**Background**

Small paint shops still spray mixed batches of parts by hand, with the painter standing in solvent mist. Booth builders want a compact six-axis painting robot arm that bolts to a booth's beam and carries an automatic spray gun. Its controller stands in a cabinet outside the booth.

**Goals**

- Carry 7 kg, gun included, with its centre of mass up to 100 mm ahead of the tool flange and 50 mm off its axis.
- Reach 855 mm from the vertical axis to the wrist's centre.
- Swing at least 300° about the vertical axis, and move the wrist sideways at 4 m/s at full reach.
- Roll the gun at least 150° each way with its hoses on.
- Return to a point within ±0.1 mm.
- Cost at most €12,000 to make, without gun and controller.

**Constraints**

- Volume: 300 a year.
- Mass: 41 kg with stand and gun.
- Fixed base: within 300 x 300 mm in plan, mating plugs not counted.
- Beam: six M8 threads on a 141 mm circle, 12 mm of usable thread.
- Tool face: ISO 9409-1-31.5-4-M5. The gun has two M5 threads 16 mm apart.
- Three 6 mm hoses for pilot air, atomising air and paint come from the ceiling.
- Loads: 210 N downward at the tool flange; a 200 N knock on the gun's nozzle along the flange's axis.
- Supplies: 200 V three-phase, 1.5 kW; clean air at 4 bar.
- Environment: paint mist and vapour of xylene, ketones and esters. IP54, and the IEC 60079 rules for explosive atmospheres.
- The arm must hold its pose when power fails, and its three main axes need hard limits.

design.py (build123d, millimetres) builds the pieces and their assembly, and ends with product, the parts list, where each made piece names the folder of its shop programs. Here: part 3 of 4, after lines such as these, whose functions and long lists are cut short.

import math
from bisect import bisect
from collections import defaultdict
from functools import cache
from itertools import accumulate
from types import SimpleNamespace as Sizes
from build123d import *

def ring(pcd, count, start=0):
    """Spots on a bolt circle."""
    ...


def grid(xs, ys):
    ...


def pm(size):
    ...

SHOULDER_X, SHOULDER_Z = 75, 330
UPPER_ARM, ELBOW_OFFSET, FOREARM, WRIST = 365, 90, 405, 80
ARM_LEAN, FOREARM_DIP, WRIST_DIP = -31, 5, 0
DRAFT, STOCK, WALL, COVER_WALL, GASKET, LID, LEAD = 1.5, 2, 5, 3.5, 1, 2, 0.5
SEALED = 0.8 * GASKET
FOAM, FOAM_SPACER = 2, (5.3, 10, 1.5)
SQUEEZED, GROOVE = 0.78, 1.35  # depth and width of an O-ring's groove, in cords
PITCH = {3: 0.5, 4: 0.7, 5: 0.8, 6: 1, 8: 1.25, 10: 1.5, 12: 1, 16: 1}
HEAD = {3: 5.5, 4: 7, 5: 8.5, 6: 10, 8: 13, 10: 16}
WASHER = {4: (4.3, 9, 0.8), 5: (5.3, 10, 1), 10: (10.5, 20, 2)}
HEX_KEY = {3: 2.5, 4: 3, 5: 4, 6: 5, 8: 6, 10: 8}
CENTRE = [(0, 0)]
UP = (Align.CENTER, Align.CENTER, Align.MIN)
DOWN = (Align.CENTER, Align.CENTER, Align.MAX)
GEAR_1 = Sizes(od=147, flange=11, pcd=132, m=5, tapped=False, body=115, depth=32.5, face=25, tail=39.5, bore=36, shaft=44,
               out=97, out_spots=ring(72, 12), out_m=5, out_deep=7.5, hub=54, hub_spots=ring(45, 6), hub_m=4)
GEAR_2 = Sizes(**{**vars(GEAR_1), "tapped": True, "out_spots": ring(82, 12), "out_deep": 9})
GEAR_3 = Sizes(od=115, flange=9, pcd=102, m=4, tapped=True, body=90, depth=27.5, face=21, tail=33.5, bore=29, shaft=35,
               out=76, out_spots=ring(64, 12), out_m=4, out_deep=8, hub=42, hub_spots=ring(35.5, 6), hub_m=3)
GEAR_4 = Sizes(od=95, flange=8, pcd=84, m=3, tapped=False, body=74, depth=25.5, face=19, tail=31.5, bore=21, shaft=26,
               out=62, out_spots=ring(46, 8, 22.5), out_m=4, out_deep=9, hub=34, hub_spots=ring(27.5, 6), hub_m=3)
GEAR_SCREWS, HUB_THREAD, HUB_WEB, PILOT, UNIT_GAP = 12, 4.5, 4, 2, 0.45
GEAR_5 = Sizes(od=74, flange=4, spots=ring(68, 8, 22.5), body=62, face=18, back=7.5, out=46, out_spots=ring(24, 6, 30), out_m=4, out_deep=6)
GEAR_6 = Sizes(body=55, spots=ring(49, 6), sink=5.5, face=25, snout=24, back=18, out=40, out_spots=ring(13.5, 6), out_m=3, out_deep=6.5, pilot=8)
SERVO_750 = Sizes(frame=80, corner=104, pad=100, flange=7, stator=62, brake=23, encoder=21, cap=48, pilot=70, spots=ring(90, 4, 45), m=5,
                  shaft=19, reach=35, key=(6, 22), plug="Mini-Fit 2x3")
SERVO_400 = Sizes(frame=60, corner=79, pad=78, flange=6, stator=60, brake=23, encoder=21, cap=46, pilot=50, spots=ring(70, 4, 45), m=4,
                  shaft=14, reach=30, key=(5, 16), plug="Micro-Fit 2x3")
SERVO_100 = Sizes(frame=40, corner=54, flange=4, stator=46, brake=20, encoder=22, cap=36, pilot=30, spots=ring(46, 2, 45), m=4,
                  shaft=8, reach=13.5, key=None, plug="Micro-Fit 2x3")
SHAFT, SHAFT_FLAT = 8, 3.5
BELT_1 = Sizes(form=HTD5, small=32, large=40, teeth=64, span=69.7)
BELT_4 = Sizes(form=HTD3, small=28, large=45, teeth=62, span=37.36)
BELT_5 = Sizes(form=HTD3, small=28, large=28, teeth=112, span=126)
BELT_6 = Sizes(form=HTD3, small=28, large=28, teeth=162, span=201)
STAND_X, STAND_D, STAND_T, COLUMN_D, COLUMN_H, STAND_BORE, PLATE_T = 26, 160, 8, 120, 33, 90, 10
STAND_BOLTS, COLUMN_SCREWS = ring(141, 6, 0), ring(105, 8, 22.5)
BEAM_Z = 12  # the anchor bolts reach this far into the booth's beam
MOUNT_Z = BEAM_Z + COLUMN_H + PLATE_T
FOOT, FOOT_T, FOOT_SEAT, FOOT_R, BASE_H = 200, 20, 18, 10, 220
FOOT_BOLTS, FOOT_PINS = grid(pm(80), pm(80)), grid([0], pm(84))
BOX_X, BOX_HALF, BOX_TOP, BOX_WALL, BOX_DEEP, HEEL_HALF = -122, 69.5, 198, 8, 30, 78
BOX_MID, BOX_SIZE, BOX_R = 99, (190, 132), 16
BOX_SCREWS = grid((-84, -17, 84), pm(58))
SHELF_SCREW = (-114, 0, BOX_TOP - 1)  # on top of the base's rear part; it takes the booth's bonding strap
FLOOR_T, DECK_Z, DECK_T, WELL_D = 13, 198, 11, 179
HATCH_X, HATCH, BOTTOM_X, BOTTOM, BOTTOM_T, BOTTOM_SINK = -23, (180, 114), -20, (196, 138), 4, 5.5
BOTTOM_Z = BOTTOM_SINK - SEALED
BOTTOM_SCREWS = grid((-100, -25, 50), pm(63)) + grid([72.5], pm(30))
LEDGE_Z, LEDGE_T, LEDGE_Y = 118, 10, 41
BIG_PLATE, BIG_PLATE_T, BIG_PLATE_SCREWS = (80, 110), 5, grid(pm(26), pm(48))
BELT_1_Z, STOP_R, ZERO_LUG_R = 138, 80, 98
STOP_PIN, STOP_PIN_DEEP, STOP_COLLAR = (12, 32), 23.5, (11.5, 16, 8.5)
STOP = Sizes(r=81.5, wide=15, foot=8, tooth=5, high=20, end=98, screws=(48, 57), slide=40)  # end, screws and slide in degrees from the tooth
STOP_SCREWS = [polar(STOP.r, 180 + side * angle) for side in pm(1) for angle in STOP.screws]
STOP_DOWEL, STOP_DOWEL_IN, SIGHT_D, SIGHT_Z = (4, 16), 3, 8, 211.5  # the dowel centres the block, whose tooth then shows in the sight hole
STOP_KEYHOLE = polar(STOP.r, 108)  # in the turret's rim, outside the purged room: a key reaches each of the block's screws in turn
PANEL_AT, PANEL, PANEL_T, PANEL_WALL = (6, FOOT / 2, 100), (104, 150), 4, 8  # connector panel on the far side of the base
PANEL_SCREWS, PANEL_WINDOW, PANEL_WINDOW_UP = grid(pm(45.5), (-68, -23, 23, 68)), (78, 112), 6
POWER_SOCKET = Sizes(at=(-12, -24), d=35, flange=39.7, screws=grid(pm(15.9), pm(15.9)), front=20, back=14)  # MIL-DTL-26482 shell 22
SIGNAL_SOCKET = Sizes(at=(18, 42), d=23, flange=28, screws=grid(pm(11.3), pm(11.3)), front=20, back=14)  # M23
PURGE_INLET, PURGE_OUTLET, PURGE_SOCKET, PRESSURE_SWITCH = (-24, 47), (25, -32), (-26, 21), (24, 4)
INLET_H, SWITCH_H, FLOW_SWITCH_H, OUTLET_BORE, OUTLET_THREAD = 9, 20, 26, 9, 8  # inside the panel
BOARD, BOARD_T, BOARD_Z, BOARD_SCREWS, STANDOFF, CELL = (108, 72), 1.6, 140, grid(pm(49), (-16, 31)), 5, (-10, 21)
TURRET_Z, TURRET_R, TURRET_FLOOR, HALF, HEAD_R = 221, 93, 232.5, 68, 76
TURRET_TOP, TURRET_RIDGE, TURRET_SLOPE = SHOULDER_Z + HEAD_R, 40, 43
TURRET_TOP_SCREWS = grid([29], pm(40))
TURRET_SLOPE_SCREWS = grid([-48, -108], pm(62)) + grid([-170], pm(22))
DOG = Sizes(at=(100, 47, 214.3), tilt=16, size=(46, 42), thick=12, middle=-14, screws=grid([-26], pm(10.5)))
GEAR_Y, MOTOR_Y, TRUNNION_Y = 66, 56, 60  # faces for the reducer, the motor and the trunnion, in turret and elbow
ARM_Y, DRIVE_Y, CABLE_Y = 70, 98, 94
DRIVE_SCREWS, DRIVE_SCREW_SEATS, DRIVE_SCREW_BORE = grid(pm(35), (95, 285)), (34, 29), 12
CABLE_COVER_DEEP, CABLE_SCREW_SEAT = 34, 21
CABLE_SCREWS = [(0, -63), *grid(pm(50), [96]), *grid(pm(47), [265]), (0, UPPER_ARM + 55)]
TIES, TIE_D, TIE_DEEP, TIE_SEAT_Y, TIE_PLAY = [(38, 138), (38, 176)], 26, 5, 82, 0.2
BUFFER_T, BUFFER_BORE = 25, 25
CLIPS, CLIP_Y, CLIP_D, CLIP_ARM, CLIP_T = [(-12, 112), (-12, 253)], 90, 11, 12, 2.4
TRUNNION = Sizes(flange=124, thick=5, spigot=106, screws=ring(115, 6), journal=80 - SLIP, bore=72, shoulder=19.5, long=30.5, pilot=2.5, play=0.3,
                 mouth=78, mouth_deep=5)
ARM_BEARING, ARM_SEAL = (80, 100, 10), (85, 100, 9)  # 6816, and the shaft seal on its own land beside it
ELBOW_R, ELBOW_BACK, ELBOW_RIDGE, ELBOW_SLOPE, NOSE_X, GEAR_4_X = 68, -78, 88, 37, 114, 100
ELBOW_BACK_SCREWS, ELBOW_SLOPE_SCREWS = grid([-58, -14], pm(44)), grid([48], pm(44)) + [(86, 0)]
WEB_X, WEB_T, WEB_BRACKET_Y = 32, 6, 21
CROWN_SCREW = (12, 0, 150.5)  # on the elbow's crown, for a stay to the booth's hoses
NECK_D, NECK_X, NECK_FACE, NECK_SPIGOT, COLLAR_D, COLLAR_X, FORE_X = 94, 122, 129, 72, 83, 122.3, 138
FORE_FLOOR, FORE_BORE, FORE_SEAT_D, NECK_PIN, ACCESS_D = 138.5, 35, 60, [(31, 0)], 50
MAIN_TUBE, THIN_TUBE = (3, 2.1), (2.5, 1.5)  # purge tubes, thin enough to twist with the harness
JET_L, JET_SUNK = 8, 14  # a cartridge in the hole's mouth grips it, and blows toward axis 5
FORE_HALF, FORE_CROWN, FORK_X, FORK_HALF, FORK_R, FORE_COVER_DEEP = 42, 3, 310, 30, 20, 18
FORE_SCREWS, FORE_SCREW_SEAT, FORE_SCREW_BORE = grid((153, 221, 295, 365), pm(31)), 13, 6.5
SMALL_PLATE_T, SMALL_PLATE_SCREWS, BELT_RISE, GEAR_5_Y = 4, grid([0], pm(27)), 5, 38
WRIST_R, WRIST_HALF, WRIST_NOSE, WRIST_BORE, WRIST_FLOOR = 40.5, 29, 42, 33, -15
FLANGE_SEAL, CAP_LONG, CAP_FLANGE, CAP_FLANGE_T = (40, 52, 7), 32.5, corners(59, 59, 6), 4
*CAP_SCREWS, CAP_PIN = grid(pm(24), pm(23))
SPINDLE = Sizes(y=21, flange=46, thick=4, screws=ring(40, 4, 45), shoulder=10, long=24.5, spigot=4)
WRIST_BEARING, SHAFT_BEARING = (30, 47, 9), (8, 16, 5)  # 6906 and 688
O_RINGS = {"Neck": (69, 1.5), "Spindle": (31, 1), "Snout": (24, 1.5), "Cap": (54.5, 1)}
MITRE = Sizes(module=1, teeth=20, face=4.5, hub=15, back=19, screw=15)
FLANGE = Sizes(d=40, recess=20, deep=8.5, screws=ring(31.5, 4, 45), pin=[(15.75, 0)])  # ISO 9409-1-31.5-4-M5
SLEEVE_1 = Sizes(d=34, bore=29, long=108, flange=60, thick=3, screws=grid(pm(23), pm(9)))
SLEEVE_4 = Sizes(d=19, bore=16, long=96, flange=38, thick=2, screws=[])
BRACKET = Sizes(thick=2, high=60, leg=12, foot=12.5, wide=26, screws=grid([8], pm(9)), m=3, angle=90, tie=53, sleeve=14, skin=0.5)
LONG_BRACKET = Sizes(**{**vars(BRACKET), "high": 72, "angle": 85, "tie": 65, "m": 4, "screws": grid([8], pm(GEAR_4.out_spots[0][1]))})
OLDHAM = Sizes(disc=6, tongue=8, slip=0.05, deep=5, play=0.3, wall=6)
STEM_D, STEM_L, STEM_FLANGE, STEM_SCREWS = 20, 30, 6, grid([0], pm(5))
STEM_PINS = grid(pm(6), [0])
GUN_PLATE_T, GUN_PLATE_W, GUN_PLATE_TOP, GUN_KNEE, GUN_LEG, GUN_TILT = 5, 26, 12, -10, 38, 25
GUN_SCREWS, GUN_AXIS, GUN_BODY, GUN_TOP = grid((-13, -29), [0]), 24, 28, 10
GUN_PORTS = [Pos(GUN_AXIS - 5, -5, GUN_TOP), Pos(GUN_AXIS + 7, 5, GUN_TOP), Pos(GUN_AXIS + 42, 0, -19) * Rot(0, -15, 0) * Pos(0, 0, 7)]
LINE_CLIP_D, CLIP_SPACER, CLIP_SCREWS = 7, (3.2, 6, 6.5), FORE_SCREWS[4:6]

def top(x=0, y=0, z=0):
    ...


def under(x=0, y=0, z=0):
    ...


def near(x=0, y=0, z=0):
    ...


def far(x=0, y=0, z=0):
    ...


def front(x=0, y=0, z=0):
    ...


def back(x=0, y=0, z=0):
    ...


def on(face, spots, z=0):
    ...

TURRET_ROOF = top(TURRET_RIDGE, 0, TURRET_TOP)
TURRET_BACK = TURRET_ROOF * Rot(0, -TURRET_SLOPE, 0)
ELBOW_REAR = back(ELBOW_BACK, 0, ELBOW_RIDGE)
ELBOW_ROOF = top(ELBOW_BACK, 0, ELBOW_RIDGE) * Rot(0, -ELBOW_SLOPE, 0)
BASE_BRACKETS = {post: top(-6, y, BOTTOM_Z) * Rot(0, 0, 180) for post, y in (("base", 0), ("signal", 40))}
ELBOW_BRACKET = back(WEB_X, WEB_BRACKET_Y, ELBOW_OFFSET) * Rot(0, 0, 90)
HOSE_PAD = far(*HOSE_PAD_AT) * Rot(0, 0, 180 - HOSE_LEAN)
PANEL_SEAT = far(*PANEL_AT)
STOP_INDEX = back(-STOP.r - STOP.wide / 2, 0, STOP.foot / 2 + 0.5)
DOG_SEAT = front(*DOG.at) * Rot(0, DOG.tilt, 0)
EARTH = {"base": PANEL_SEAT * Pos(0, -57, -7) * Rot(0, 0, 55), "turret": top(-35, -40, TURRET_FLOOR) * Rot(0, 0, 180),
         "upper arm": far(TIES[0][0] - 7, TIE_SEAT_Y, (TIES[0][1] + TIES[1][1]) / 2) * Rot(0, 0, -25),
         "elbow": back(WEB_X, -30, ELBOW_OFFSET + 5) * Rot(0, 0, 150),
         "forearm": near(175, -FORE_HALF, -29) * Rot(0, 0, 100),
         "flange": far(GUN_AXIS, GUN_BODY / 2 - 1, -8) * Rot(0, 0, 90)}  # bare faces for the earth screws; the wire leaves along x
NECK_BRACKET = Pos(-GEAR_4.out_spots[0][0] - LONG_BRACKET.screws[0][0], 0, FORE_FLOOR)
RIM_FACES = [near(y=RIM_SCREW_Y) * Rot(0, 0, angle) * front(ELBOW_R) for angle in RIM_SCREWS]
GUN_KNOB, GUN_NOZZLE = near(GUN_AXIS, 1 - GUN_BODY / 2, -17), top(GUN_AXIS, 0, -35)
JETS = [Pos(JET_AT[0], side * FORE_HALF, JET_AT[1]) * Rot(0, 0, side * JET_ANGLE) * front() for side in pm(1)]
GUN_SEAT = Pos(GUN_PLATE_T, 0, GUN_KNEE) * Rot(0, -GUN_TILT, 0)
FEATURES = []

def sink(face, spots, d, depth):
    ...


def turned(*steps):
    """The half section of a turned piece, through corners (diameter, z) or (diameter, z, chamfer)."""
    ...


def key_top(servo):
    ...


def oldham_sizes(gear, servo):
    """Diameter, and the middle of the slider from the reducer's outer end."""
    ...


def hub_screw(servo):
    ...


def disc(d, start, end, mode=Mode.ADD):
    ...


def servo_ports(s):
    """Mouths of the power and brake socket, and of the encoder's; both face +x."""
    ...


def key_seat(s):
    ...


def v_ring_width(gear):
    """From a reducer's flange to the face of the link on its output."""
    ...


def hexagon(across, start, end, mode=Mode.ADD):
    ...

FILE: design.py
def make_gun_body():
    """An automatic spray gun; its mounting face is x = 0, and it sprays along -z."""
    axis = Pos(GUN_AXIS, 0)
    with BuildPart() as gun:
        with BuildSketch(Plane.XY.offset(GUN_TOP)):
            with Locations(axis):
                RectangleRounded(GUN_BODY, GUN_BODY - 2, 5)
        extrude(amount=-GUN_TOP - 35)
        with Locations((0, 0, -21)):
            Box(GUN_AXIS, 16, 26, align=(Align.MIN, Align.CENTER, Align.CENTER))
        with Locations(front(GUN_AXIS, 0, -19)):  # air inlet
            Cylinder(5.5, 40, align=UP)
        with Locations(GUN_PORTS[2]):
            Box(14, 13, 15, align=DOWN)
        with Locations(GUN_NOZZLE):  # fluid nozzle
            Cylinder(8, 12, align=DOWN)
            Cylinder(1.5, 21, align=DOWN)
        sink(back(), GUN_SCREWS, 5, 9)
        sink(GUN_KNOB, CENTRE, 6, 7)
        sink(EARTH["flange"], CENTRE, 4, 7)
        for port in GUN_PORTS:
            sink(port, CENTRE, 5, 5)
    return gun.part


def make_air_cap():
    with BuildPart() as cap:
        revolve(turned((16, 0), (27, 0, 1), (27, -12, 1.5), (20, -12), (17, -20), (4, -20), (4, -12), (16, -12)))
        with Locations(*on(top(z=-15), grid(pm(7.5), [0]))):  # horns for the fan air
            Cone(1.6, 3.4, 12, align=DOWN)
    return cap.part


def make_gun_knob():
    with BuildPart() as knob:
        disc(29, 0, 11)
        fillet(knob.edges().sort_by(Axis.Z)[-1], 3)
        sink(top(z=7), ring(30, 18), 2.4, 7)
        disc(6, -6, 0)
    return knob.part


def make_screw(standard, m, length):
    with BuildPart() as screw:
        disc(m, -length, 0)
        high = {"ISO4762": m, "ISO7380": 0.55 * m}.get(standard, 0)
        if standard == "ISO4762":
            disc(HEAD[m], 0, high)
            chamfer(screw.edges().sort_by(Axis.Z)[-1], m / 10)
        elif standard == "ISO7380":
            revolve(turned((0, 0), (1.9 * m, 0), (1.9 * m, 0.1 * m), (1.5 * m, 0.38 * m), (m, high), (0, high)))
        elif standard == "ISO10642":
            Cone(m / 2, 1.12 * m, 0.62 * m, align=DOWN)
        hexagon(HEX_KEY[m] * {"ISO4762": 1, "ISO4026": 0.6}.get(standard, 0.8), high - 0.45 * m, high, Mode.SUBTRACT)
    return screw.part


def make_dowel(d, length):
    with BuildPart() as dowel:
        disc(d, 0, length)
        chamfer(dowel.edges().filter_by(GeomType.CIRCLE), 0.4)
    return dowel.part


BASE = Pos(0, 0, MOUNT_Z)
ARM = BASE * Pos(SHOULDER_X, 0, SHOULDER_Z) * Rot(0, ARM_LEAN, 0)
ELBOW = ARM * Pos(0, 0, UPPER_ARM) * Rot(0, FOREARM_DIP - ARM_LEAN, 0)
FORE = ELBOW * Pos(0, 0, ELBOW_OFFSET)
FORK = FORE * Pos(FOREARM, 0, 0)
HAND = FORK * Rot(0, WRIST_DIP, 0)
TOOL = HAND * front(WRIST)
SHOULDER = BASE * Pos(SHOULDER_X, 0, SHOULDER_Z)
KNEE = HAND * Pos(WRIST + STEM_L, 0, 0)
GUN = KNEE * GUN_SEAT

# ---------------------------------------------------------------- Parts list and order of assembly
PLACES, BODIES, JOINS, SCREWS = defaultdict(list), defaultdict(list), [], {}
SCREW_NAMES = {"ISO4762": "Cap screw", "ISO7380": "Button screw", "ISO10642": "Countersunk screw", "ISO4026": "Set screw"}


def point(place, x=0, y=0, z=0):
    return [round(v, 3) for v in (place * Pos(x, y, z)).position]


def way(place, x=0, y=0, z=1):
    return [round(v, 6) for v in (place * Pos(x, y, z)).position - place.position]


def copy(piece, body, place):
    PLACES[piece].append(place)
    BODIES[body].append(f"{piece}-{len(PLACES[piece])}")
    return BODIES[body][-1]


def step(names, place, travel):
    """The copies come along the z of place; from below it, if travel is negative."""
    return {"put": names, "from": way(place, z=math.copysign(1, travel)), "travel": abs(travel)}


def put(piece, body, places, travel=40, join=None):
    places = places if isinstance(places, list) else [places]
    names = [copy(piece, body, place) for place in places]
    JOINS.extend([name, *join] for name in names if join)
    return step(names, places[0], travel)


def screws(m, length, body, face, spots, grip=0, standard="ISO4762", travel=0):
    piece = f"{SCREW_NAMES[standard]} M{m}x{length}"
    SCREWS[piece] = (standard, m, length)
    return put(piece, body, on(face, spots, grip), travel or length + 8)


def washered(m, length, body, face, spots, travel=20, standard="ISO4762"):
    return [put(f"Washer M{m}", body, on(face, spots), 15), screws(m, length, body, face, spots, WASHER[m][2], standard, travel)]


def earth_screw(body, frame):
    steps = washered(4, 6, body, frame * EARTH[body], CENTRE)
    STUDS[body] = (steps[1]["put"][0], frame * EARTH[body])
    return steps


def on_gasket(ridge, angle):
    return ridge * Pos(-SEALED * math.tan(math.radians(angle / 2)), 0, SEALED)


def group(name, place, travel, *steps):
    return [{"group": name, "steps": list(steps)}, step(["@" + name], place, travel)]


def servo(name, body, axis, place, turn=0):
    MOTORS[axis] = (place, {part: copy(f"{name} {part}", body, place) for part in ("stator", "brake", "encoder")})
    MOTORS[axis][1]["rotor"] = copy(f"{name} rotor", f"rotor {axis}", place * Rot(0, 0, turn))
    return step(list(MOTORS[axis][1].values()), place, -60)


def reducer(axis, housing, output, shaft, place, travel, turn=0):
    parts = (("housing", housing, 0), ("output", output, 0), ("wave generator", shaft, turn))
    return step([copy(f"Reducer {axis} {part}", body, place * Rot(0, 0, a)) for part, body, a in parts], place, travel)


def bearing(name, inner, outer, place, travel):
    """inner, outer: the body of each ring, and the copy that it is pressed onto; the other ring slides."""
    names = [copy(f"{name} {side} ring", body, place) for side, (body, _) in (("inner", inner), ("outer", outer))]
    JOINS.extend([ring_, seat, "press"] for ring_, (_, seat) in zip(names, (inner, outer)) if seat)
    return step(names, place, travel)


def small_pulley(body, place, piece="Small pulley"):
    return [put(piece, body, place, 20), screws(3, 4, body, place * front(SHAFT_FLAT + 4), CENTRE, standard="ISO4026", travel=14)]


def small_drive(axis, body, seat, travel, sockets):
    """A 100 W servo with its plate and pulley. The z of seat is the way of its shaft, its x the way of the belt."""
    motor = seat * Rot(0, 0, sockets)
    plate = seat * under(z=SMALL_PLATE_T) if sockets % 180 else seat
    return group(f"drive {axis}", seat, travel,
                 put("Small motor plate", body, plate), servo("Servo 100", body, axis, motor, -sockets),
                 screws(4, 8, body, motor * under(z=-SERVO_100.flange), [(x, -y) for x, y in SERVO_100.spots], travel=90),
                 *small_pulley(f"rotor {axis}", seat * Pos(0, 0, SMALL_PLATE_T + BELT_RISE), "Open pulley" if axis == 4 else "Small pulley"))


def belt(axis, body, place):
    return {"put": [copy(f"Belt {axis}", body, place)], "in_place": "wound"}


def bracket(name, body, face, length=8, piece="Cable bracket", b=BRACKET):
    """The foot lies on the face toward +x, and the leg stands at x = 0."""
    t = b.thick
    foot = face * under(t, 0, t)
    leg = foot * Rot(0, -b.angle, 0) * back(t, 0, t / 2)
    steps = [put(piece, body, foot, -30), screws(b.m, length, body, face, b.screws, t)]
    cap = put("Bracket sleeve", body, leg * Pos(0, 0, b.high - b.sleeve), 16, (steps[0]["put"][0], "crimp"))  # shrunk on
    POSTS[name] = (cap["put"][0], leg * Rot(0, 0, 180 if b is BRACKET else 0) * Pos(-t / 2 - b.skin, 0, b.tie))  # on the side toward the axis
    return [*steps, cap]


def by_window(s, rise):
    """A step inside the forearm: the copies come in by its side window, and then along the axis."""
    return {"put": s["put"], "path": [[v * (s["travel"] + 15) for v in s["from"]], way(FORE, z=rise), way(FORE, 0, -120, 0)]}


def shoulder_drive(axis, name, body, frame, gear, motor, turn, sockets):
    """Reducer, servo and coupling of axis 2 in the turret, or of axis 3 in the elbow."""
    seat = frame * far(y=-GEAR_Y - gear.face)
    flange, rotor, shaft, joint = frame * near(y=-MOTOR_Y) * Rot(0, 0, sockets), f"rotor {axis}", f"input {axis}", "Shoulder" if axis == 2 else "Elbow"
    unit = [copy(f"Reducer {axis} housing", "upper arm", seat * Rot(0, 0, turn)), copy(f"Reducer {axis} output", body, seat),
            copy(f"Reducer {axis} wave generator", shaft, flange * under(z=GEAR_Y - MOTOR_Y + gear.face))]
    hub = flange * under(z=GEAR_Y - MOTOR_Y + gear.face + gear.tail)
    return [*group(f"reducer {axis}", seat, -60, step(unit, seat, -60),
                   put(f"V-ring {gear.body}", "upper arm", frame * far(y=-HALF), 20, (unit[0], "press"))),
            screws(gear.out_m, 12, body, frame * far(y=-MOTOR_Y), gear.out_spots, -gear.out_m - 0.3, travel=150),
            *group(f"motor {axis}", flange, -170, servo(name, body, axis, flange), put(f"Key {motor.key[0]}", rotor, flange * key_seat(motor), 12),
                   put(f"{joint} hub", rotor, flange), screws(5, 5, rotor, flange * hub_screw(motor), CENTRE, 5 - OLDHAM.wall, "ISO4026")),
            screws(motor.m, 4 * motor.m - 4, body, flange * under(z=-motor.flange), motor.spots, travel=150),
            put(f"{joint} slider", shaft, hub * Pos(0, 0, oldham_sizes(gear, motor)[1]), -80), put(f"{joint} coupling", shaft, hub, -80),
            screws(gear.hub_m, 8, shaft, hub * under(), gear.hub_spots, HUB_WEB)]


MOTORS, POSTS, STUDS = {}, {}, {}

def plan():
    """Places every copy, in the order in which the arm is built."""
    gear_1, bottom = BASE * top(z=DECK_Z), BASE * top(z=BOTTOM_Z - BOTTOM_T)
    motor_1 = BASE * top(-BELT_1.span, 0, LEDGE_Z - BIG_PLATE_T) * Rot(0, 0, 180)
    pulley_1, wheel_1 = gear_1 * under(z=-GEAR_1.tail), BASE * top(-BELT_1.span, 0, BELT_1_Z) * Rot(0, 0, 180)
    stand, rear = Pos(STAND_X, 0, BEAM_Z), BASE * back(BOX_X, 0, BOX_MID)
    board, panel = BASE * back(BOX_X, 0, BOARD_Z) * Rot(0, 0, -90), BASE * PANEL_SEAT * Pos(0, 0, SEALED)
    order = [
        put("Pedestal", "base", stand), screws(8, 20, "base", stand, STAND_BOLTS, STAND_T),
        put("Mounting plate", "base", top(z=MOUNT_Z - PLATE_T)), screws(6, 20, "base", stand, COLUMN_SCREWS, COLUMN_H + PLATE_T - 0.18, "ISO10642"),
        put("Foot dowel", "base", on(BASE, FOOT_PINS, -PLATE_T), 20, ("Mounting plate-1", "press")),
        *group("base unit", BASE, 80,
               put("Base", "base", BASE),
               *group("reducer 1", gear_1, 110, reducer(1, "base", "turret", "input 1", gear_1, 60),
                      put("Base pulley", "input 1", pulley_1), screws(4, 8, "input 1", pulley_1, GEAR_1.hub_spots, HUB_WEB, travel=40)),
               screws(5, 20, "base", gear_1, ring(GEAR_1.pcd, GEAR_SCREWS), GEAR_1.flange),
               put("V-ring 115", "base", BASE * top(z=TURRET_Z), 20, ("Reducer 1 housing-1", "press")),
               put("Stop block", "base", gear_1), put("Stop dowel", "base", gear_1 * STOP_INDEX * Pos(0, 0, -STOP_DOWEL_IN), 40, ("Base-1", "press")),
               screws(6, 20, "base", gear_1, STOP_SCREWS, STOP.foot),
               *group("drive 1", motor_1, -160,
                      put("Base motor plate", "base", motor_1), servo("Servo 750", "base", 1, motor_1),
                      screws(5, 12, "base", motor_1 * under(z=-SERVO_750.flange), SERVO_750.spots, travel=110),
                      put("Key 6", "rotor 1", motor_1 * key_seat(SERVO_750), 12), put("Large pulley", "rotor 1", wheel_1),
                      screws(5, 8, "rotor 1", wheel_1 * front(key_top(SERVO_750) + 8), CENTRE, standard="ISO4026", travel=20),
                      belt(1, "base", BASE * top(-BELT_1.span, 0, BELT_1_Z))),  # it slides onto the open end of the base pulley as the drive goes in
               *washered(5, 16, "base", motor_1 * under(), BIG_PLATE_SCREWS, 140), *earth_screw("base", BASE),
               *group("bottom", bottom, -80,
                      put("Bottom plate", "base", bottom), put("Bottom gasket", "base", BASE * top(z=BOTTOM_Z)),
                      *[s for post, face in BASE_BRACKETS.items() for s in bracket(post, "base", BASE * face, 6)]),
               screws(4, 10, "base", bottom * under(), BOTTOM_SCREWS, -0.12, "ISO10642")),
        *washered(10, 30, "base", BASE * top(z=FOOT_SEAT), FOOT_BOLTS, 40), *washered(4, 6, "base", BASE * top(*SHELF_SCREW), CENTRE, standard="ISO7380"),
        put("Standoff", "base", on(board, BOARD_SCREWS), 15), put("Encoder board", "base", board * Pos(0, 0, STANDOFF)),
        screws(3, 5, "base", board, BOARD_SCREWS, STANDOFF + BOARD_T, "ISO7380")]

    floor = BASE * top(z=TURRET_FLOOR)
    order += [
        *group("turret", BASE, 60, put("Turret", "turret", BASE),
               put("Stop pin", "turret", BASE * under(STOP_R, 0, TURRET_Z + STOP_PIN_DEEP), 30, ("Turret-1", "press")),
               put("Stop collar", "turret", BASE * under(STOP_R, 0, TURRET_Z), 15, ("Stop pin-1", "press")),
               screws(10, 8, "turret", BASE * top(z=TURRET_Z + 9), [STOP_KEYHOLE], standard="ISO4026"),
               put("Stop dog", "turret", BASE * DOG_SEAT), screws(8, 25, "turret", BASE * DOG_SEAT, DOG.screws, DOG.thick - 0.14, "ISO10642")),
        screws(5, 16, "turret", floor, GEAR_1.out_spots, travel=200),
        put("Base sleeve", "turret", floor, 290), screws(3, 10, "turret", floor, SLEEVE_1.screws[2:], SLEEVE_1.thick, travel=190),
        *bracket("turret", "turret", floor * Pos(-15, 0, SLEEVE_1.thick) * Rot(0, 0, 180), 12), *earth_screw("turret", BASE),
        *shoulder_drive(2, "Servo 750", "turret", SHOULDER, GEAR_2, SERVO_750, ARM_LEAN, 180)]

    gear_4, seat_4 = FORE * front(GEAR_4_X), FORE * front(WEB_X - SMALL_PLATE_T, 0, -BELT_4.span) * Rot(0, 0, 180)
    pulley_4, neck = gear_4 * under(z=-GEAR_4.tail) * Rot(0, 0, 180), FORE * front()
    elbow = group(
        "elbow", ARM * far(), 120,
        put("Elbow", "elbow", ELBOW),
        *shoulder_drive(3, "Servo 400", "elbow", ELBOW, GEAR_3, SERVO_400, ARM_LEAN - FOREARM_DIP, 180),
        *group("reducer 4", gear_4, 100, reducer(4, "elbow", "forearm", "input 4", gear_4, 60),
               put("Elbow pulley", "input 4", pulley_4), screws(3, 8, "input 4", pulley_4, GEAR_4.hub_spots, HUB_WEB, travel=45)),
        screws(3, 16, "elbow", gear_4, ring(GEAR_4.pcd, GEAR_SCREWS), GEAR_4.flange),
        put("V-ring 74", "elbow", gear_4 * Pos(0, 0, GEAR_4.face - PILOT), 20, ("Reducer 4 housing-1", "press")),
        put("Belt 4", "elbow", seat_4 * Pos(0, 0, SMALL_PLATE_T + BELT_RISE), -130),  # the web's window holds its loop open for the motor's pulley
        *small_drive(4, "elbow", seat_4, -130, 90),
        *washered(4, 10, "elbow", seat_4 * under(), SMALL_PLATE_SCREWS, 125),
        *bracket("elbow", "elbow", ELBOW * ELBOW_BRACKET), *earth_screw("elbow", ELBOW), *washered(4, 6, "elbow", ELBOW * top(*CROWN_SCREW), CENTRE))
    order += [
        *group("drive side", ARM * near(), 200,
               put("Drive arm", "upper arm", ARM), put("Arm tie", "upper arm", [ARM * far(x, 0, z) for x, z in TIES]),
               screws(8, 25, "upper arm", ARM * near(y=-TIE_SEAT_Y), TIES, travel=50),
               *[put(name, "upper arm", ARM * near(y=y), -150, ("Arm tie-1", "press"))
                 for name, y in (("Stop buffer", BUFFER_T - HALF), ("Fold buffer", 2 * BUFFER_T - HALF), ("Fold buffer", HALF - BUFFER_T), ("Stop buffer", HALF))]),
        screws(5, 16, "upper arm", ARM * near(y=-DRIVE_Y), ring(GEAR_2.pcd, GEAR_SCREWS)),
        *elbow,
        screws(4, 20, "upper arm", ARM * near(0, -DRIVE_Y, UPPER_ARM), ring(GEAR_3.pcd, GEAR_SCREWS))]

    wide = ARM_BEARING[2]
    hubs = (("turret", SHOULDER * far(y=TRUNNION_Y), 0), ("elbow", ELBOW * far(y=TRUNNION_Y), UPPER_ARM))
    order += [
        # Each trunnion is brought to 0.01 by a dial gauge on the drive arm while its joint is swung, and only then screwed tight
        *[put("Trunnion", body, tail) for body, tail, _ in hubs],
        *[screws(4, 5, "elbow", ELBOW * face, CENTRE, TRUNNION.flange / 2 + 5 - ELBOW_R, "ISO4026") for face in RIM_FACES],
        *[screws(4, 12, body, tail, TRUNNION.screws, TRUNNION.thick) for body, tail, _ in hubs],
        *group("cable side", ARM * far(), 60,
               put("Cable arm", "upper arm", ARM),
               *[bearing("Arm bearing", (body, None), ("upper arm", "Cable arm-1"), ARM * far(0, ARM_Y + wide, z), -30) for body, _, z in hubs],
               put("Arm seal", "upper arm", [ARM * far(0, ARM_Y, z) for *_, z in hubs], -20, ("Cable arm-1", "press"))),
        *[screws(8, 25, "upper arm", ARM * far(x, TIE_SEAT_Y, z), CENTRE, travel=50) for x, z in TIES],
        *[put("Trunnion liner", body, tail, 50, (f"Trunnion-{k + 1}", "snap")) for k, (body, tail, _) in enumerate(hubs)],
        *[s for x, z in CLIPS for s in (put("P-clip", "upper arm", ARM * far(x, CLIP_Y, z) * Rot(0, 0, 180), 20),
                                        screws(4, 10, "upper arm", ARM * far(x, CLIP_Y, z), CENTRE, CLIP_T))],
        *earth_screw("upper arm", ARM)]

    gear_5, gear_6, spindle = FORK * far(y=-GEAR_5_Y), HAND * front(WRIST_NOSE), HAND * far(y=SPINDLE.y)
    cross, mitre_6 = HAND * far(), HAND * front() * Rot(0, 0, 180 / MITRE.teeth)
    seat_5, seat_6 = FORK * near(-BELT_5.span, -FORE_HALF), FORK * far(-BELT_6.span, FORE_HALF) * Rot(0, 0, 180)
    belt_y = FORE_HALF + SMALL_PLATE_T + BELT_RISE
    inner, outer = ("cross shaft", "Cross shaft-1"), ("wrist", None)
    order += [
        *group("forearm", neck, 130,
               put("Forearm", "forearm", FORE), *earth_screw("forearm", FORE),
               *[put("Purge jet", "forearm", FORE * jet * Pos(0, 0, -JET_SUNK), 30, ("Forearm-1", "press")) for jet in JETS],
               *group("neck", neck, -30,
                      put("Neck", "forearm", neck), put("Elbow sleeve", "forearm", neck * Pos(0, 0, NECK_FACE - SLEEVE_4.thick), 120),
                      put("Neck dowel", "forearm", on(neck * Rot(0, 0, 180), NECK_PIN, NECK_FACE - 6), 15, ("Neck-1", "press")),
                      put("Neck O-ring", "forearm", neck * Pos(0, 0, (NECK_X + NECK_FACE) / 2), 15))),
        by_window(screws(4, 25, "forearm", neck, GEAR_4.out_spots[:3] + GEAR_4.out_spots[5:], FORE_FLOOR), 6),
        *[by_window(s, -24) for s in bracket("forearm", "forearm", neck * NECK_BRACKET, 30, "Forearm bracket", LONG_BRACKET)],
        put("End cap", "forearm", FORE * front(FORK_X), 150, ("Forearm-1", "press")),
        *group("wrist", gear_6, 100, put("Wrist body", "wrist", HAND),
               *[put("Wrist seal", "wrist", HAND * side, 15, ("Wrist body-1", "press")) for side in (near(y=-WRIST_HALF), far(y=WRIST_HALF))]),
        reducer(5, "forearm", "wrist", "input 5", gear_5, -40),
        screws(3, 10, "forearm", gear_5 * under(), GEAR_5.spots, GEAR_5.flange),
        screws(4, 10, "wrist", HAND * far(y=WRIST_FLOOR), GEAR_5.out_spots, travel=75),
        # Both bearings are pressed on by their inner rings, while the shaft's other end stands on the anvil
        *group("spindle", spindle, 50,
               put("Cross shaft", "cross shaft", cross), bearing("Shaft bearing", inner, outer, spindle * Pos(0, 0, -PILOT), -20),
               put("Wrist spindle", "wrist", spindle, 50),
               bearing("Shaft bearing", inner, outer, spindle * Pos(0, 0, SPINDLE.long - SHAFT_BEARING[2]), 20),
               put("Spindle O-ring", "wrist", spindle * Pos(0, 0, -SPINDLE.spigot / 2), -15), put("Mitre gear", "cross shaft", cross, -20),
               screws(3, 4, "cross shaft", cross * front(SHAFT_FLAT + 4, 0, MITRE.screw), CENTRE, standard="ISO4026")),
        screws(3, 10, "wrist", spindle, SPINDLE.screws, SPINDLE.thick, travel=35),
        bearing("Wrist bearing", ("wrist", "Wrist spindle-1"), ("forearm", None), spindle * Pos(0, 0, SPINDLE.shoulder), 30),
        put("Wrist circlip", "wrist", spindle * Pos(0, 0, SPINDLE.shoulder + WRIST_BEARING[2] + 0.05), 20, ("Wrist spindle-1", "snap")),
        put("Shim ring", "cross shaft", spindle * Pos(0, 0, SPINDLE.long), 15),
        *small_pulley("cross shaft", HAND * far(y=belt_y)), *small_pulley("input 5", gear_5 * under(z=GEAR_5_Y - belt_y)),
        put("Snout O-ring", "wrist", gear_6 * Pos(0, 0, -SQUEEZED * O_RINGS["Snout"][1] / 2), 15),
        *group("reducer 6", gear_6, 50,
               reducer(6, "wrist", "flange", "input 6", gear_6, 40, 180 / MITRE.teeth), put("Mitre gear", "input 6", mitre_6, -20),
               screws(3, 4, "input 6", mitre_6 * front(SHAFT_FLAT + 4, 0, MITRE.screw), CENTRE, standard="ISO4026")),
        screws(3, 25, "wrist", gear_6, GEAR_6.spots, GEAR_6.face - 1 - GEAR_6.sink),
        put("Cap dowel", "wrist", gear_6 * Pos(*CAP_PIN, -6), 45, ("Wrist body-1", "press")), put("Cap O-ring", "wrist", gear_6 * Pos(0, 0, 1.2), 35),
        *group("cap", gear_6, 50, put("Wrist cap", "wrist", gear_6),
               put("Flange seal", "wrist", gear_6 * under(z=CAP_LONG), -15, ("Wrist cap-1", "press"))),
        screws(3, 10, "wrist", gear_6, CAP_SCREWS, CAP_FLANGE_T, travel=45),
        *group("tool flange", gear_6, 20, put("Tool flange", "flange", gear_6 * Pos(0, 0, GEAR_6.face)),
               put("Flange dowel", "flange", on(gear_6, FLANGE.pin, GEAR_6.face - 5), 30, ("Tool flange-1", "press"))),
        screws(3, 10, "flange", TOOL, GEAR_6.out_spots, -FLANGE.deep, travel=25),
        # The sockets of both motors face the gap between them, and are plugged through the side windows
        *[s for axis, seat, sockets in ((6, seat_6, 0), (5, seat_5, 180)) for s in (
            *small_drive(axis, "forearm", seat, 100, sockets), *washered(4, 10, "forearm", seat * Pos(0, 0, SMALL_PLATE_T), SMALL_PLATE_SCREWS),
            belt(axis, "forearm", seat * Pos(0, 0, SMALL_PLATE_T + BELT_RISE)))]]

    # The harnesses that start at the panel are soldered to it on the bench; their free ends are led in through its window before it is screwed on
    order += [
        *group("panel", panel, 60,
               put("Connector panel", "base", panel), put("Panel gasket", "base", BASE * PANEL_SEAT, -20),
               *[s for name, socket in (("Power socket", POWER_SOCKET), ("Signal socket", SIGNAL_SOCKET)) for s in (
                   put(name, "base", panel * under(*socket.at)), screws(3, 8, "base", panel * under(*socket.at), socket.screws, 3))],
               *[put(name, "base", panel * top(*spot, PANEL_T), 25)
                 for name, spot in (("Purge inlet", PURGE_INLET), ("Purge socket", PURGE_SOCKET), ("Relief valve", PURGE_OUTLET))],
               put("Pressure switch", "base", panel * under(*PRESSURE_SWITCH), 15), put("Flow switch", "base", panel * under(*PURGE_OUTLET), 15)),
        screws(4, 10, "base", panel, PANEL_SCREWS, PANEL_T, "ISO7380")]

    drive_side, cable_side, hose_side = ARM * near(y=-DRIVE_Y), ARM * far(y=CABLE_Y), FORE * far(y=FORE_HALF) * Rot(0, 0, 180)
    order += [put("Cover spacer", "upper arm", on(drive_side, DRIVE_SCREWS), 15)]
    for name, seal, body, face, lift, m, length, seats in (
            ("Rear box", "Box gasket", "base", rear, SEALED, 4, (30,), [(BOX_SCREWS, BOX_DEEP - 8)]),
            ("Drive cover", "Drive gasket", "upper arm", drive_side, FOAM_SPACER[2], 5, (45, 40), [(DRIVE_SCREWS[k::2], DRIVE_SCREW_SEATS[k]) for k in (0, 1)]),
            ("Cable cover", "Cable gasket", "upper arm", cable_side, SEALED, 4, (30,), [(CABLE_SCREWS, CABLE_SCREW_SEAT)]),
            ("Forearm cover", "Forearm gasket", "forearm", FORE * near(y=-FORE_HALF), SEALED, 3, (20,), [(FORE_SCREWS, FORE_SCREW_SEAT)]),
            ("Forearm cover", "Forearm gasket", "forearm", hose_side, SEALED, 3, (20,), [([s for s in FORE_SCREWS if s not in CLIP_SCREWS], FORE_SCREW_SEAT)])):
        order += [put(seal, body, face, 60), put(name, body, face * Pos(0, 0, lift), 70),
                  *[screws(m, long, body, face, spots, lift + seat) for long, (spots, seat) in zip(length, seats)]]
    order += [
        *[{"put": [copy(name, "turret", BASE * place)], "path": [[-5, 0, 12], [-230, 0, 0]]}
          for name, place in (("Turret gasket", TURRET_ROOF), ("Turret lid", on_gasket(TURRET_ROOF, TURRET_SLOPE)))],
        screws(4, 8, "turret", BASE * TURRET_ROOF, TURRET_TOP_SCREWS, SEALED + LID, "ISO7380"),
        screws(4, 8, "turret", BASE * TURRET_BACK, TURRET_SLOPE_SCREWS, SEALED + LID, "ISO7380"),
        put("Elbow gasket", "elbow", ELBOW * ELBOW_ROOF), put("Elbow lid", "elbow", ELBOW * on_gasket(ELBOW_ROOF, 90 - ELBOW_SLOPE)),
        screws(3, 8, "elbow", ELBOW * ELBOW_ROOF, ELBOW_SLOPE_SCREWS, SEALED + LID, "ISO7380"),
        screws(3, 8, "elbow", ELBOW * ELBOW_REAR, ELBOW_BACK_SCREWS, SEALED + LID, "ISO7380")]

    knee = KNEE * back(GUN_PLATE_T, 0, GUN_KNEE)
    gun = [copy("Gun body", "flange", GUN), copy("Gun air cap", "flange", GUN * GUN_NOZZLE),
           copy("Gun fan knob", "flange", GUN * GUN_KNOB)]
    order += [
        put("Gun stem", "flange", TOOL, 20), screws(5, 16, "flange", TOOL, FLANGE.screws, STEM_FLANGE, travel=50),
        put("Stem dowel", "flange", on(TOOL, STEM_PINS, STEM_L - 7), 15, ("Gun stem-1", "press")), put("Gun bracket", "flange", knee, -30),
        screws(4, 12, "flange", TOOL, STEM_SCREWS, STEM_L + GUN_PLATE_T),
        step(gun, GUN * front(), 40), screws(5, 12, "flange", GUN * back(), GUN_SCREWS, GUN_PLATE_T, travel=14),
        *[put(name, "flange", GUN * port, 15) for name, port in zip(("Hose fitting", "Paint fitting", "Hose fitting"), GUN_PORTS)],
        *earth_screw("flange", GUN),
        put("Hose clip", "elbow", ELBOW * HOSE_PAD, 20), screws(4, 8, "elbow", ELBOW * HOSE_PAD, CENTRE, CLIP_T)]
    for seat, turns in zip(on(hose_side, CLIP_SCREWS, SEALED + FORE_SCREW_SEAT), ((180,), (-90, 90))):
        order += [put("Clip spacer", "forearm", seat, 15),
                  *[put("Line clip", "forearm", seat * Pos(0, 0, CLIP_SPACER[2] + k * CLIP_T) * Rot(0, 0, turn), 20) for k, turn in enumerate(turns)],
                  screws(3, 30, "forearm", seat, CENTRE, CLIP_SPACER[2] + len(turns) * CLIP_T)]
    return order


def threads(face, spots, m, depth, male=False):
    return [{"male": male, "d": m, "pitch": PITCH[m], "from": point(place), "to": point(place, z=-depth)} for place in on(face, spots)]


def parts_list():
    white, grey, cast, bar = "#e6e7e9 paint", "#747b82 paint", "aluminium A356", "aluminium 6061-T6"
    made = {
        (cast, white): ["Base", "Rear box", "Drive arm", "Drive cover", "Cable arm", "Cable cover", "Elbow", "Forearm", "Forearm cover"],
        (cast, grey): ["Turret"],
        ("aluminium 5052-H32", "#9a9ca2 paint"): ["Turret lid"],
        ("aluminium 5052-H32", white): ["Elbow lid"],
        ("aluminium 5052-H32", "aluminium"): ["Bottom plate", "Connector panel"],
        ("structural steel S355", "black paint"): ["Gun bracket"],
        (bar, "aluminium"): ["Base pulley", "Elbow pulley", "Arm tie", "Neck", "Gun stem"],
        (bar, "black anodised aluminium"): ["Wrist body", "Wrist cap", "Pedestal"],
        ("aluminium 7075-T6", "grey anodised aluminium"): ["Trunnion"],
        (bar, white): ["Mounting plate"],
        ("mild steel S235", "zinc steel"): ["Base motor plate", "Small motor plate"],
        ("structural steel S355", "zinc steel"): ["Cable bracket", "Forearm bracket", "Stop dog"],
        ("wear steel 450 HB", "blackened steel"): ["Stop block"],
        ("steel C45", "blackened steel"): ["Shoulder coupling", "Elbow coupling", "Shoulder hub", "Elbow hub", "Wrist spindle", "Cross shaft"],
        ("stainless steel 303", "stainless steel"): ["Tool flange"],
        ("acetal (POM)", "white plastic"): ["Base sleeve", "Elbow sleeve", "Trunnion liner", "Shoulder slider", "Elbow slider"],
        ("rubber FKM", "black rubber"): ["Stop buffer", "Fold buffer", "Stop collar"],  # type ETP, like the gaskets
        ("rubber FKM", "grey rubber"): ["Drive gasket", "Bottom gasket", "Box gasket", "Turret gasket", "Elbow gasket", "Panel gasket", "Cable gasket", "Forearm gasket"],
        ("FR4", "green"): ["Encoder board"]}
    pieces = {name: {"folder": name.lower().replace(" ", "_"), "material": material, "finish": finish} for (material, finish), names in made.items() for name in names}

    def buy(name, what, material, finish, grams, **more):
        pieces[name] = {"bought": what, "material": material, "finish": finish, "grams": grams, **more}

    for name, s, torque, grams in (("Servo 750", SERVO_750, 2.4, (1350, 600, 550, 100)), ("Servo 400", SERVO_400, 1.27, (680, 280, 280, 80)),
                                   ("Servo 100", SERVO_100, 0.32, (270, 80, 150, 40))):
        what = f"AC servo motor {name[6:]} W 200 V, {s.frame} frame, {torque} N m, 6000 rpm, with 24 V spring brake and 17 bit absolute encoder"
        for part, finish, g in zip(("stator", "rotor", "brake", "encoder"), ("black paint", "bright steel", "dark grey paint", "red plastic"), grams):
            buy(f"{name} {part}", what, "PBT-GF30" if part == "encoder" else "steel", finish, g)
    for axis, g, what, grams in ((1, GEAR_1, "hollow unit 32 with seal land, 80 to 1, 118 N m", (3060, 900, 400)),
                                 (2, GEAR_2, "light high-torque hollow unit 32 with tapped flange, 100 to 1, 178 N m", (2300, 900, 400)),
                                 (3, GEAR_3, "light high-torque hollow unit 25 with tapped flange, 80 to 1, 82 N m", (1000, 420, 190)),
                                 (4, GEAR_4, "hollow unit 20 with seal land, 50 to 1, 25 N m", (980, 290, 120)),
                                 (5, GEAR_5, "flat unit 17 with input shaft and crossed roller bearing, 80 to 1, 15 N m", (340, 131, 9)),
                                 (6, GEAR_6, "flat unit 14 with input shaft and crossed roller bearing, 50 to 1, 5.4 N m", (230, 107, 18))):
        tapped_holes = [threads(top(z=g.flange), ring(g.pcd, GEAR_SCREWS), g.m, g.flange) if axis in (2, 3) else [],
                        threads(top(z=g.face), g.out_spots, g.out_m, g.out_deep),
                        threads(under(z=-g.tail), g.hub_spots, g.hub_m, HUB_THREAD) if axis < 5 else []]
        for part, finish, weight, holes in zip(("housing", "output", "wave generator"), ("blackened steel", "bright steel", "bright steel"), grams, tapped_holes):
            buy(f"Reducer {axis} {part}", "strain wave reducer, " + what, "alloy steel", finish, weight, threads=holes)
    for axis, b in ((1, BELT_1), (4, BELT_4), (5, BELT_5), (6, BELT_6)):
        long = b.teeth * b.form.pitch
        buy(f"Belt {axis}", f"timing belt round-tooth {b.form.pitch} mm, {b.form.width} wide, endless, {long} long, {b.teeth} teeth", "rubber", "black rubber",
            round(long * b.form.width * b.form.pitch / 1370, 1), flexible=True)
    buy("Large pulley", "timing pulley HTD 5M, 32 teeth, 12 mm belt, bore 19, keyway", "aluminium 6061", "aluminium", 68, threads=threads(front(22), CENTRE, 5, 9.7))
    for name, flanges in (("Small pulley", "two flanges"), ("Open pulley", "one flange")):
        buy(name, f"timing pulley HTD 3M, 28 teeth, 6 mm belt, bore 8, {flanges}", "aluminium 6061", "aluminium", 12, threads=threads(front(11.5), CENTRE, 3, 7.5))
    buy("Mitre gear", "mitre bevel gear, module 1, 20 teeth, bore 8, hardened", "alloy steel", "bright steel", 11,
        threads=threads(front(MITRE.hub / 2, 0, MITRE.screw), CENTRE, 3, 3.5))
    for s in (SERVO_750, SERVO_400):
        buy(f"Key {s.key[0]}", "parallel key DIN 6885 A {0} x {0} x {1}".format(*s.key), "steel C45", "bright steel", round(s.key[0] ** 2 * s.key[1] / 135))
    for side, large, small, tiny in (("inner", 65, 18, 1.3), ("outer", 85, 27, 2.7)):
        buy(f"Arm bearing {side} ring", "thin section ball bearing 6816-2RS C3, 80 x 100 x 10", "bearing steel", "bright steel", large)
        buy(f"Wrist bearing {side} ring", "ball bearing 6906-2RS C3, 30 x 47 x 9", "bearing steel", "bright steel", small)
        buy(f"Shaft bearing {side} ring", "ball bearing 688-2RS C3, 8 x 16 x 5", "bearing steel", "bright steel", tiny)
    buy("Arm seal", "radial shaft seal 85 x 100 x 9, FKM type ETP", "rubber FKM", "black rubber", 40)
    for g, grams in ((GEAR_1, 37), (GEAR_3, 20), (GEAR_4, 15)):
        buy(f"V-ring {g.body}", f"V-ring seal for a seat of {g.body}, FKM type ETP, low section with a long heel, to order, {v_ring_width(g)} wide as fitted",
            "rubber FKM", "black rubber", grams)
    buy("Flange seal", "radial shaft seal 40 x 52 x 7, FKM type ETP", "rubber FKM", "black rubber", 10)
    buy("Wrist seal", "axial lip seal 69 x 77 x 3.5, FKM type ETP, to order", "rubber FKM", "black rubber", 5)
    buy("End cap", "rubber-coated end cap seal 50 x 5, FKM type ETP", "rubber FKM", "black rubber", 12)
    for name, (bore, cord) in O_RINGS.items():
        buy(f"{name} O-ring", f"O-ring {bore} x {cord}, FKM type ETP", "rubber FKM", "black rubber", round(bore * cord ** 2 / 210, 1))
    buy("Wrist circlip", "external circlip DIN 471 30 x 1.5", "spring steel", "blackened steel", 3.3, flexible=True)
    buy("Shim ring", "shim ring 8 x 10.5 x 1", "steel", "bright steel", 0.3)
    buy("Bracket sleeve", "heat-shrink tube 12/4, 14 long", "LDPE", "black plastic", 0.2)
    buy("P-clip", "nylon P-clip for a bundle of 11", "PA6", "black plastic", 1)
    buy("Hose clip", "nylon P-clip for a bundle of 13", "PA6", "black plastic", 1)
    buy("Line clip", "nylon P-clip for a hose of 6 to 7", "PA6", "black plastic", 1)
    buy("Clip spacer", "spacer sleeve 3.2 x 6 x 6.5", "stainless steel", "stainless steel", 1)
    buy("Cover spacer", "spacer washer 5.3 x 10 x 1.5", "stainless steel", "stainless steel", 0.7)
    buy("Stop pin", "hardened dowel pin ISO 8734 12 m6 x 32", "hardened steel", "bright steel", 28)
    buy("Pressure switch", "differential air pressure switch, Ex i contact, closes with its open plus port 5 mbar above its M5 minus port", "PBT-GF30", "black plastic", 15,
        threads=threads(top(), CENTRE, 5, PANEL_T, True))
    buy("Flow switch", "in-line air flow switch M16 x 1, bore 9, Ex i reed contact, closes above 40 l/min", "PBT-GF30", "black plastic", 14,
        threads=threads(under(), CENTRE, 16, OUTLET_THREAD + 2))
    buy("Relief valve", "air relief valve M16 x 1 with spark arrester, bore 9, opens at 20 mbar", "stainless steel", "nickel", 32,
        threads=threads(top(), CENTRE, 16, PANEL_T + OUTLET_THREAD, True))
    buy("Purge inlet", "push-in bulkhead union M12 x 1, tube 6 to tube 3", "brass", "nickel", 18, threads=threads(top(), CENTRE, 12, PANEL_T, True))
    buy("Purge jet", "barbed press-in cartridge 4 x 8, push-in for tube 2.5", "brass", "nickel", 0.6)
    buy("Purge socket", "M12 panel socket, 4 pins, sealed, for intrinsically safe circuits", "brass", "nickel", 14, threads=threads(top(), CENTRE, 12, PANEL_T, True))
    buy("Paint fitting", "nut fitting M5 for PFA tube 6", "stainless steel", "nickel", 6, threads=threads(top(), CENTRE, 5, 4, True))
    buy("Standoff", "hexagon standoff M3 x 5, male and female", "brass", "brass", 1.2,
        threads=threads(top(), CENTRE, 3, 6, True) + threads(top(z=STANDOFF), CENTRE, 3, STANDOFF - 0.8))
    buy("Power socket", "circular flange socket MIL-DTL-26482 22-41, 41 pins, 600 V, 7.5 and 13 A, sealed, with flange gasket", "aluminium", "nickel", 70)
    buy("Signal socket", "M23 flange socket, 19 pins, screened, with flange gasket", "brass", "nickel", 45)
    buy("Hose fitting", "push-in fitting M5 for tube 6", "stainless steel", "nickel", 5, threads=threads(top(), CENTRE, 5, 4, True))
    gun = "automatic air spray gun, nozzle 0.8, pilot air 4 bar"
    buy("Gun body", gun, "stainless steel", "dark grey steel", 230, threads=threads(back(), GUN_SCREWS, 5, 9) + threads(GUN_KNOB, CENTRE, 6, 7)
        + threads(GUN_NOZZLE, CENTRE, 16, 12, True) + threads(EARTH["flange"], CENTRE, 4, 7) + [t for port in GUN_PORTS for t in threads(port, CENTRE, 5, 5)])
    buy("Gun air cap", gun, "aluminium", "#43204f paint", 18, threads=threads(top(), CENTRE, 16, 12))
    buy("Gun fan knob", gun, "aluminium", "#e583e0 paint", 18, threads=threads(top(), CENTRE, 6, 6, True))
    dowels = {"Foot": "6x16", "Flange": "5x24", "Neck": "4x12", "Stem": "3x12", "Cap": "3x10", "Stop": "4x16"}
    pieces |= {f"{name} dowel": {"bought": f"ISO2338 {size}"} for name, size in dowels.items()}
    pieces |= {f"Washer M{m}": {"bought": f"ISO7089 M{m}"} for m in WASHER}
    pieces |= {name: {"bought": "{} M{}x{}".format(*size)} for name, size in SCREWS.items()}
    pieces["Cap screw M8x20"]["hosted"] = True  # into the booth's beam
    for name, holes in TAPPED.items():
        pieces[name]["threads"] = holes
    return pieces


TAPPED = {}


def placed(piece, make, *sizes):
    """Builds a piece once, notes its tapped holes, and gives all its copies."""
    FEATURES.clear()
    shape = make(*sizes)
    if holes := [t for f in FEATURES if f.kind == "tap" for t in threads(f.face, f.spots, f.d, f.depth)]:
        TAPPED[piece] = holes
    return [place * shape for place in PLACES[piece]]


def hinge(name, body, moves, place, span=None):
    return {"name": name, "type": "hinge", "on": body, "moves": moves, "at": point(place), "axis": way(place)} | ({"range": span} if span else {})


# ---------------------------------------------------------------- Wiring
# The controller stands in its own cabinet, with the mains breaker and the fuses of drives and brakes.
# It caps the total draw from the mains at 1.5 kW, with its own losses and 50 W for the brakes included.
# Its two-channel stop circuit takes the torque off all six drives and drops the brakes.
#   200 V three-phase, from six drives, by the power socket: axes 1 and 2 4.4 A (13 peak), axis 3 2.5 A (8), axes 4 to 6 0.9 A (2.8)
#   24 V, from six brake outputs, by the power socket: 0.4 A each for axes 1 to 3, 0.3 A for axes 4 to 6
#   5 V 0.6 A, by the signal socket and fuse F1 of the encoder board, to six encoders; each has three loose supply wires and a screened data pair
#   3.6 V 0.2 mA, from the board's lithium cell behind a diode and a resistor, keeps the encoders' turn counts; the controller warns below 3.1 V,
#   and a capacitor bridges the change of the cell
#   8 V 2 mA, intrinsically safe, from the purge unit's two isolating amplifiers by the purge socket to the pressure switch and the flow switch
#   Earth runs from the power socket to each motor's frame and to a screw in each link that holds live wires, and from the booth to the gun
# Every wire that shares a bundle with the motor phases is insulated for 600 V.
# Each joint twists the bundle between two holds. Axes 1 to 3 ask 600 degrees a metre at most, and the screened pairs bear 800. Axis 4 asks up to 1400
# along its sleeve, so the screens end before it: only loose fine wires pass, which bear 3400, and two soft tubes, sheared by 3%.
# Against solvent vapour the arm is purged and pressurised (IEC 60079-2). The cabinet's purge unit feeds the panel's inlet with 4 bar. A tube in the harness
# takes about 55 l/min to the far ends of both belt rooms, and a thin branch 10 l/min behind the rear box. The air comes back past every motor to the base,
# and leaves by the flow switch and the relief valve. All supplies stay off until both switches have been closed for two minutes, which is 80 l or more
# for a room of 14 l. The unit then only makes up the leaks, and cuts the supplies if the pressure switch, at the lowest pressure in the arm, opens.
# The gun is triggered by a valve in the booth's paint panel, outside the spray, from an output of the controller.
BOARD_OUTLETS = {"J2": (1, 2), "J3": (3, 4, 5, 6)}
BOARD_PLUGS = {"J1": (-30, -25), "J2": (-1, -25), "J3": (29, -25)}
BOARD_INLET = ["+5V_IN", "GND", *[f"SD{axis}{line}" for axis in range(1, 7) for line in "AB"], "VBAT", "GND", *["SCREEN"] * 6]
SUPPLY_PINS, DATA_PINS = (0, 1, 4), (2, 3, 5)  # of an encoder's six
CIRCUITS = {1: (SERVO_750, 20, 4.4, 0.4), 2: (SERVO_750, 20, 4.4, 0.4), 3: (SERVO_400, 22, 2.5, 0.4),
            **{axis: (SERVO_100, 24, 0.9, 0.3) for axis in (4, 5, 6)}}  # servo, AWG and amps of its phases, amps of its brake
EARTH_WIRES = {"base": 16, "turret": 20, "upper arm": 22, "elbow": 22, "forearm": 24}  # AWG

PLUG_PAIRS = {"elbow": ((3, 4), -12), "forearm": ((5, 6), 12)}  # under the cable cover: the axes that each serves, and its place across the arm
PAIR_Y, PAIR_Z = {"Micro-Fit 2x7": 94, "DF11 12": 105}, (CLIPS[0][1] + CLIPS[1][1]) / 2
UNION_AT = (0, 114)  # the purge tube parts beside them, at a Y union that feeds the two thin ones


def encoder_nets(axis):
    return ["+5V", "GND", f"SD{axis}A", f"SD{axis}B", "VBAT", "SCREEN"]


def socket_end(name, socket, rings):
    face = PLACES[name][0] * Pos(0, 0, socket.back)
    spots = CENTRE + [spot for pcd, count in rings for spot in ring(pcd, count)]
    return {"on": f"{name}-1", "by": "solder", "at": point(face), "out": way(face), "pins": {str(k + 1): point(face, *spot) for k, spot in enumerate(spots)}}


def earth_end(body):
    screw, face = STUDS[body]
    return {"on": screw, "by": "ring M4", "at": point(face), "out": way(face, 1, 0, 0), "row": way(face), "after": screw}


def tie(post, bundle):
    name, place = POSTS[post]
    return {"tie": name, "at": point(place, -bundle / 2 - 0.3), "along": way(place)}


def clip(piece, number, d):
    place = PLACES[piece][number - 1]
    return {"by": f"{piece}-{number}", "at": point(place, CLIP_ARM, 0, d / 2 + 1.4), "along": way(place, 0, 1, 0)}


def motor_ends(*axes):
    return {f"{letter}{axis}": {"on": MOTORS[axis][1][part], "by": kind, "at": point(mouth := MOTORS[axis][0] * port), "out": way(mouth), "row": way(mouth, 0, 1, 0),
                                "keyed": "by length and axis label"}
            for axis in axes for letter, part, kind, port in zip("me", ("brake", "encoder"), (CIRCUITS[axis][0].plug, "DF11 6"), servo_ports(CIRCUITS[axis][0]))}


def pair_ends(other, side):
    """One harness's halves of the plug pairs and of the tube's union; side is the way up or down the arm in which their wires leave."""
    halves = {f"{link} {use}": (kind, x, y) for link, (_, x) in PLUG_PAIRS.items() for use, (kind, y) in zip(("motors", "encoders"), PAIR_Y.items())}
    return {name: {"by": kind, "body": "upper arm", "mates": f"{other}.{name}", "at": point(ARM, x, y, PAIR_Z), "out": way(ARM, z=side),
                   "row": way(ARM, 1, 0, 0), "keyed": "by colour and label"} for name, (kind, x, y) in (halves | {"union": ("fitting", *UNION_AT)}).items()}


def pair_pins(axis, use):
    """The plug pair that an axis passes, and the number of pins before its own."""
    return next((f"{link} {use}", 6 * axes.index(axis)) for link, (axes, _) in PLUG_PAIRS.items() if axis in axes)


def motor_wires(axis, start, end):
    _, size, amps, brake = CIRCUITS[axis]
    cores = [*((f"{phase}{axis}", size, colour, amps) for phase, colour in zip("UVW", ("red", "white", "black"))),
             ("PE", size, "green-yellow", 0), (f"BRAKE{axis}+", 26, "yellow", brake), (f"BRAKE{axis}-", 26, "blue", brake)]
    return [[net, *(f"{plug}.{before + k + 1}" for plug, before in (start, end)), f"AWG{awg} flex PTFE 600 V {colour}", load] for k, (net, awg, colour, load) in enumerate(cores)]


def encoder_cores(axis, start, end, pins):
    colours, amps = ("red", "black", "blue", "violet", "orange", "screen"), (0.09, 0.09, 0.02, 0.02, 0.001, 0)
    return [[encoder_nets(axis)[k], str(start[1] + k + 1), str(end[1] + k + 1), colours[k], amps[k]] for k in pins]


def encoder_wires(axis, start, end, pins=SUPPLY_PINS):
    return [[net, f"{start[0]}.{a}", f"{end[0]}.{b}", "AWG28 flex PTFE 600 V " + colour.replace("screen", "grey"), load]
            for net, a, b, colour, load in encoder_cores(axis, start, end, pins)]


def data_pair(axis, start, end):
    """Two cores of 0.78 lay up to 1.6; a served screen and an FEP jacket make 2.2."""
    return {"kind": "2x0.08 screened twisted pair robot cable 600 V", "d": 2.2, "from": start[0], "to": end[0], "cores": encoder_cores(axis, start, end, DATA_PINS)}


def purge_tube(start, end, size):
    return {"kind": "PU hose {}x{} blue".format(*size), "d": size[0], "from": start, "to": end}


def earth_wire(link, start, end):
    return ["PE", start, end, f"AWG{EARTH_WIRES[link]} flex PTFE 600 V green-yellow"]


def lower_harness():
    """From the power socket and the board to motors 1 and 2, and through axes 1 and 2 to the plug pairs."""
    b, a = (lambda x, y, z, frame=frame: point(frame, x, y, z) for frame in (BASE, ARM))
    inlet = PLACES["Purge inlet"][0]
    ends = {"power": socket_end("Power socket", POWER_SOCKET, ((8, 6), (16, 14), (24, 20))), **{ref: {"board": "Encoder board-1", "ref": ref} for ref in BOARD_OUTLETS},
            **{f"{link} earth": earth_end(link) for link in EARTH_WIRES if link not in PLUG_PAIRS}, **motor_ends(1, 2), **pair_ends("Upper arm", -1),
            "inlet": {"on": "Purge inlet-1", "by": "fitting", "at": point(inlet, z=-PANEL_T - INLET_H), "out": way(inlet, z=-1)},
            "fork": {"by": "splice", "at": b(52, 44, 100), "along": [0.1, -0.3, -1]},
            "box jet": {"by": "open", "at": b(-126, 14, 94), "out": [0, -0.5, -1]}}
    wires = [earth_wire(link, f"power.{k + 1}", f"{link} motors.13" if link in PLUG_PAIRS else f"{link} earth.1") for k, link in enumerate(EARTH_WIRES)]
    cables = [purge_tube("inlet", "fork", MAIN_TUBE), purge_tube("fork", "union", MAIN_TUBE), purge_tube("fork", "box jet", THIN_TUBE)]
    for ref, axes in BOARD_OUTLETS.items():
        for k, axis in enumerate(axes):
            wires += motor_wires(axis, ("power", 6 * axis - 1), pair_pins(axis, "motors") if axis > 2 else (f"m{axis}", 0))
            encoder = pair_pins(axis, "encoders") if axis > 2 else (f"e{axis}", 0)
            wires += encoder_wires(axis, (ref, 6 * k), encoder)
            cables += [data_pair(axis, (ref, 6 * k), encoder)]
    holds = {"base": tie("base", 10.7), "turret": tie("turret", 10.7), "low": clip("P-clip", 1, CLIP_D),
             "floor": {"at": point(BASE, 20, 0, 28), "along": [-1, -0.15, 0.3]}, "window": {"at": point(BASE, -128, -38, 52), "along": [-1, 0.5, 0.5]}}
    runs = [["power", 170, b(28, 58, 76), b(58, 30, 56), b(46, 6, 28), "floor", 40, "base", 280, b(14, 0, 92), b(0, 0, 125), b(-2, 0, 230), "turret"],
            {"via": ["turret", 270, b(-6, 14, 316), b(16, 44, 330), b(46, 59, 332), b(66, 88, 334), a(0, 110, 26), a(0, 105, 68), "low"], "cover": "braid"},
            *[["low", 75, end] for end in ends if "mates" in ends[end]],
            ["power", 130, b(12, 58, 82), b(-16, 54, 78), b(-24, 74, 70), "base earth"],
            ["turret", 150, b(-24, -6, 312), b(-56, -20, 285), b(-70, -30, 248), "turret earth"], ["low", 65, a(-3, 88, 134), "upper arm earth"],
            ["floor", 180, b(-14, -30, 40), b(-40, -51, 42), b(-96, -50, 44), "window", 62, b(-138, -30, 76), "J3"],
            ["window", 84, b(-140, -16, 68), b(-134, 0, 86), "J2"], ["window", 60, b(-140, -16, 46), "m1"], ["window", 85, b(-138, -20, 36), b(-122, -2, 25), "e1"],
            ["inlet", 85, b(36, 62, 140), "fork", 110, b(52, 22, 48), b(40, 6, 28), "floor"], ["window", 75, b(-133, -10, 66), "box jet"],
            ["turret", 70, b(-6, 6, 318), "m2"], ["turret", 100, b(-4, 14, 320), b(22, 34, 330), "e2"]]
    return {"name": "Lower arm", "after": "Belt 5-1", "ends": ends, "holds": holds, "runs": runs, "wires": wires, "cables": cables}
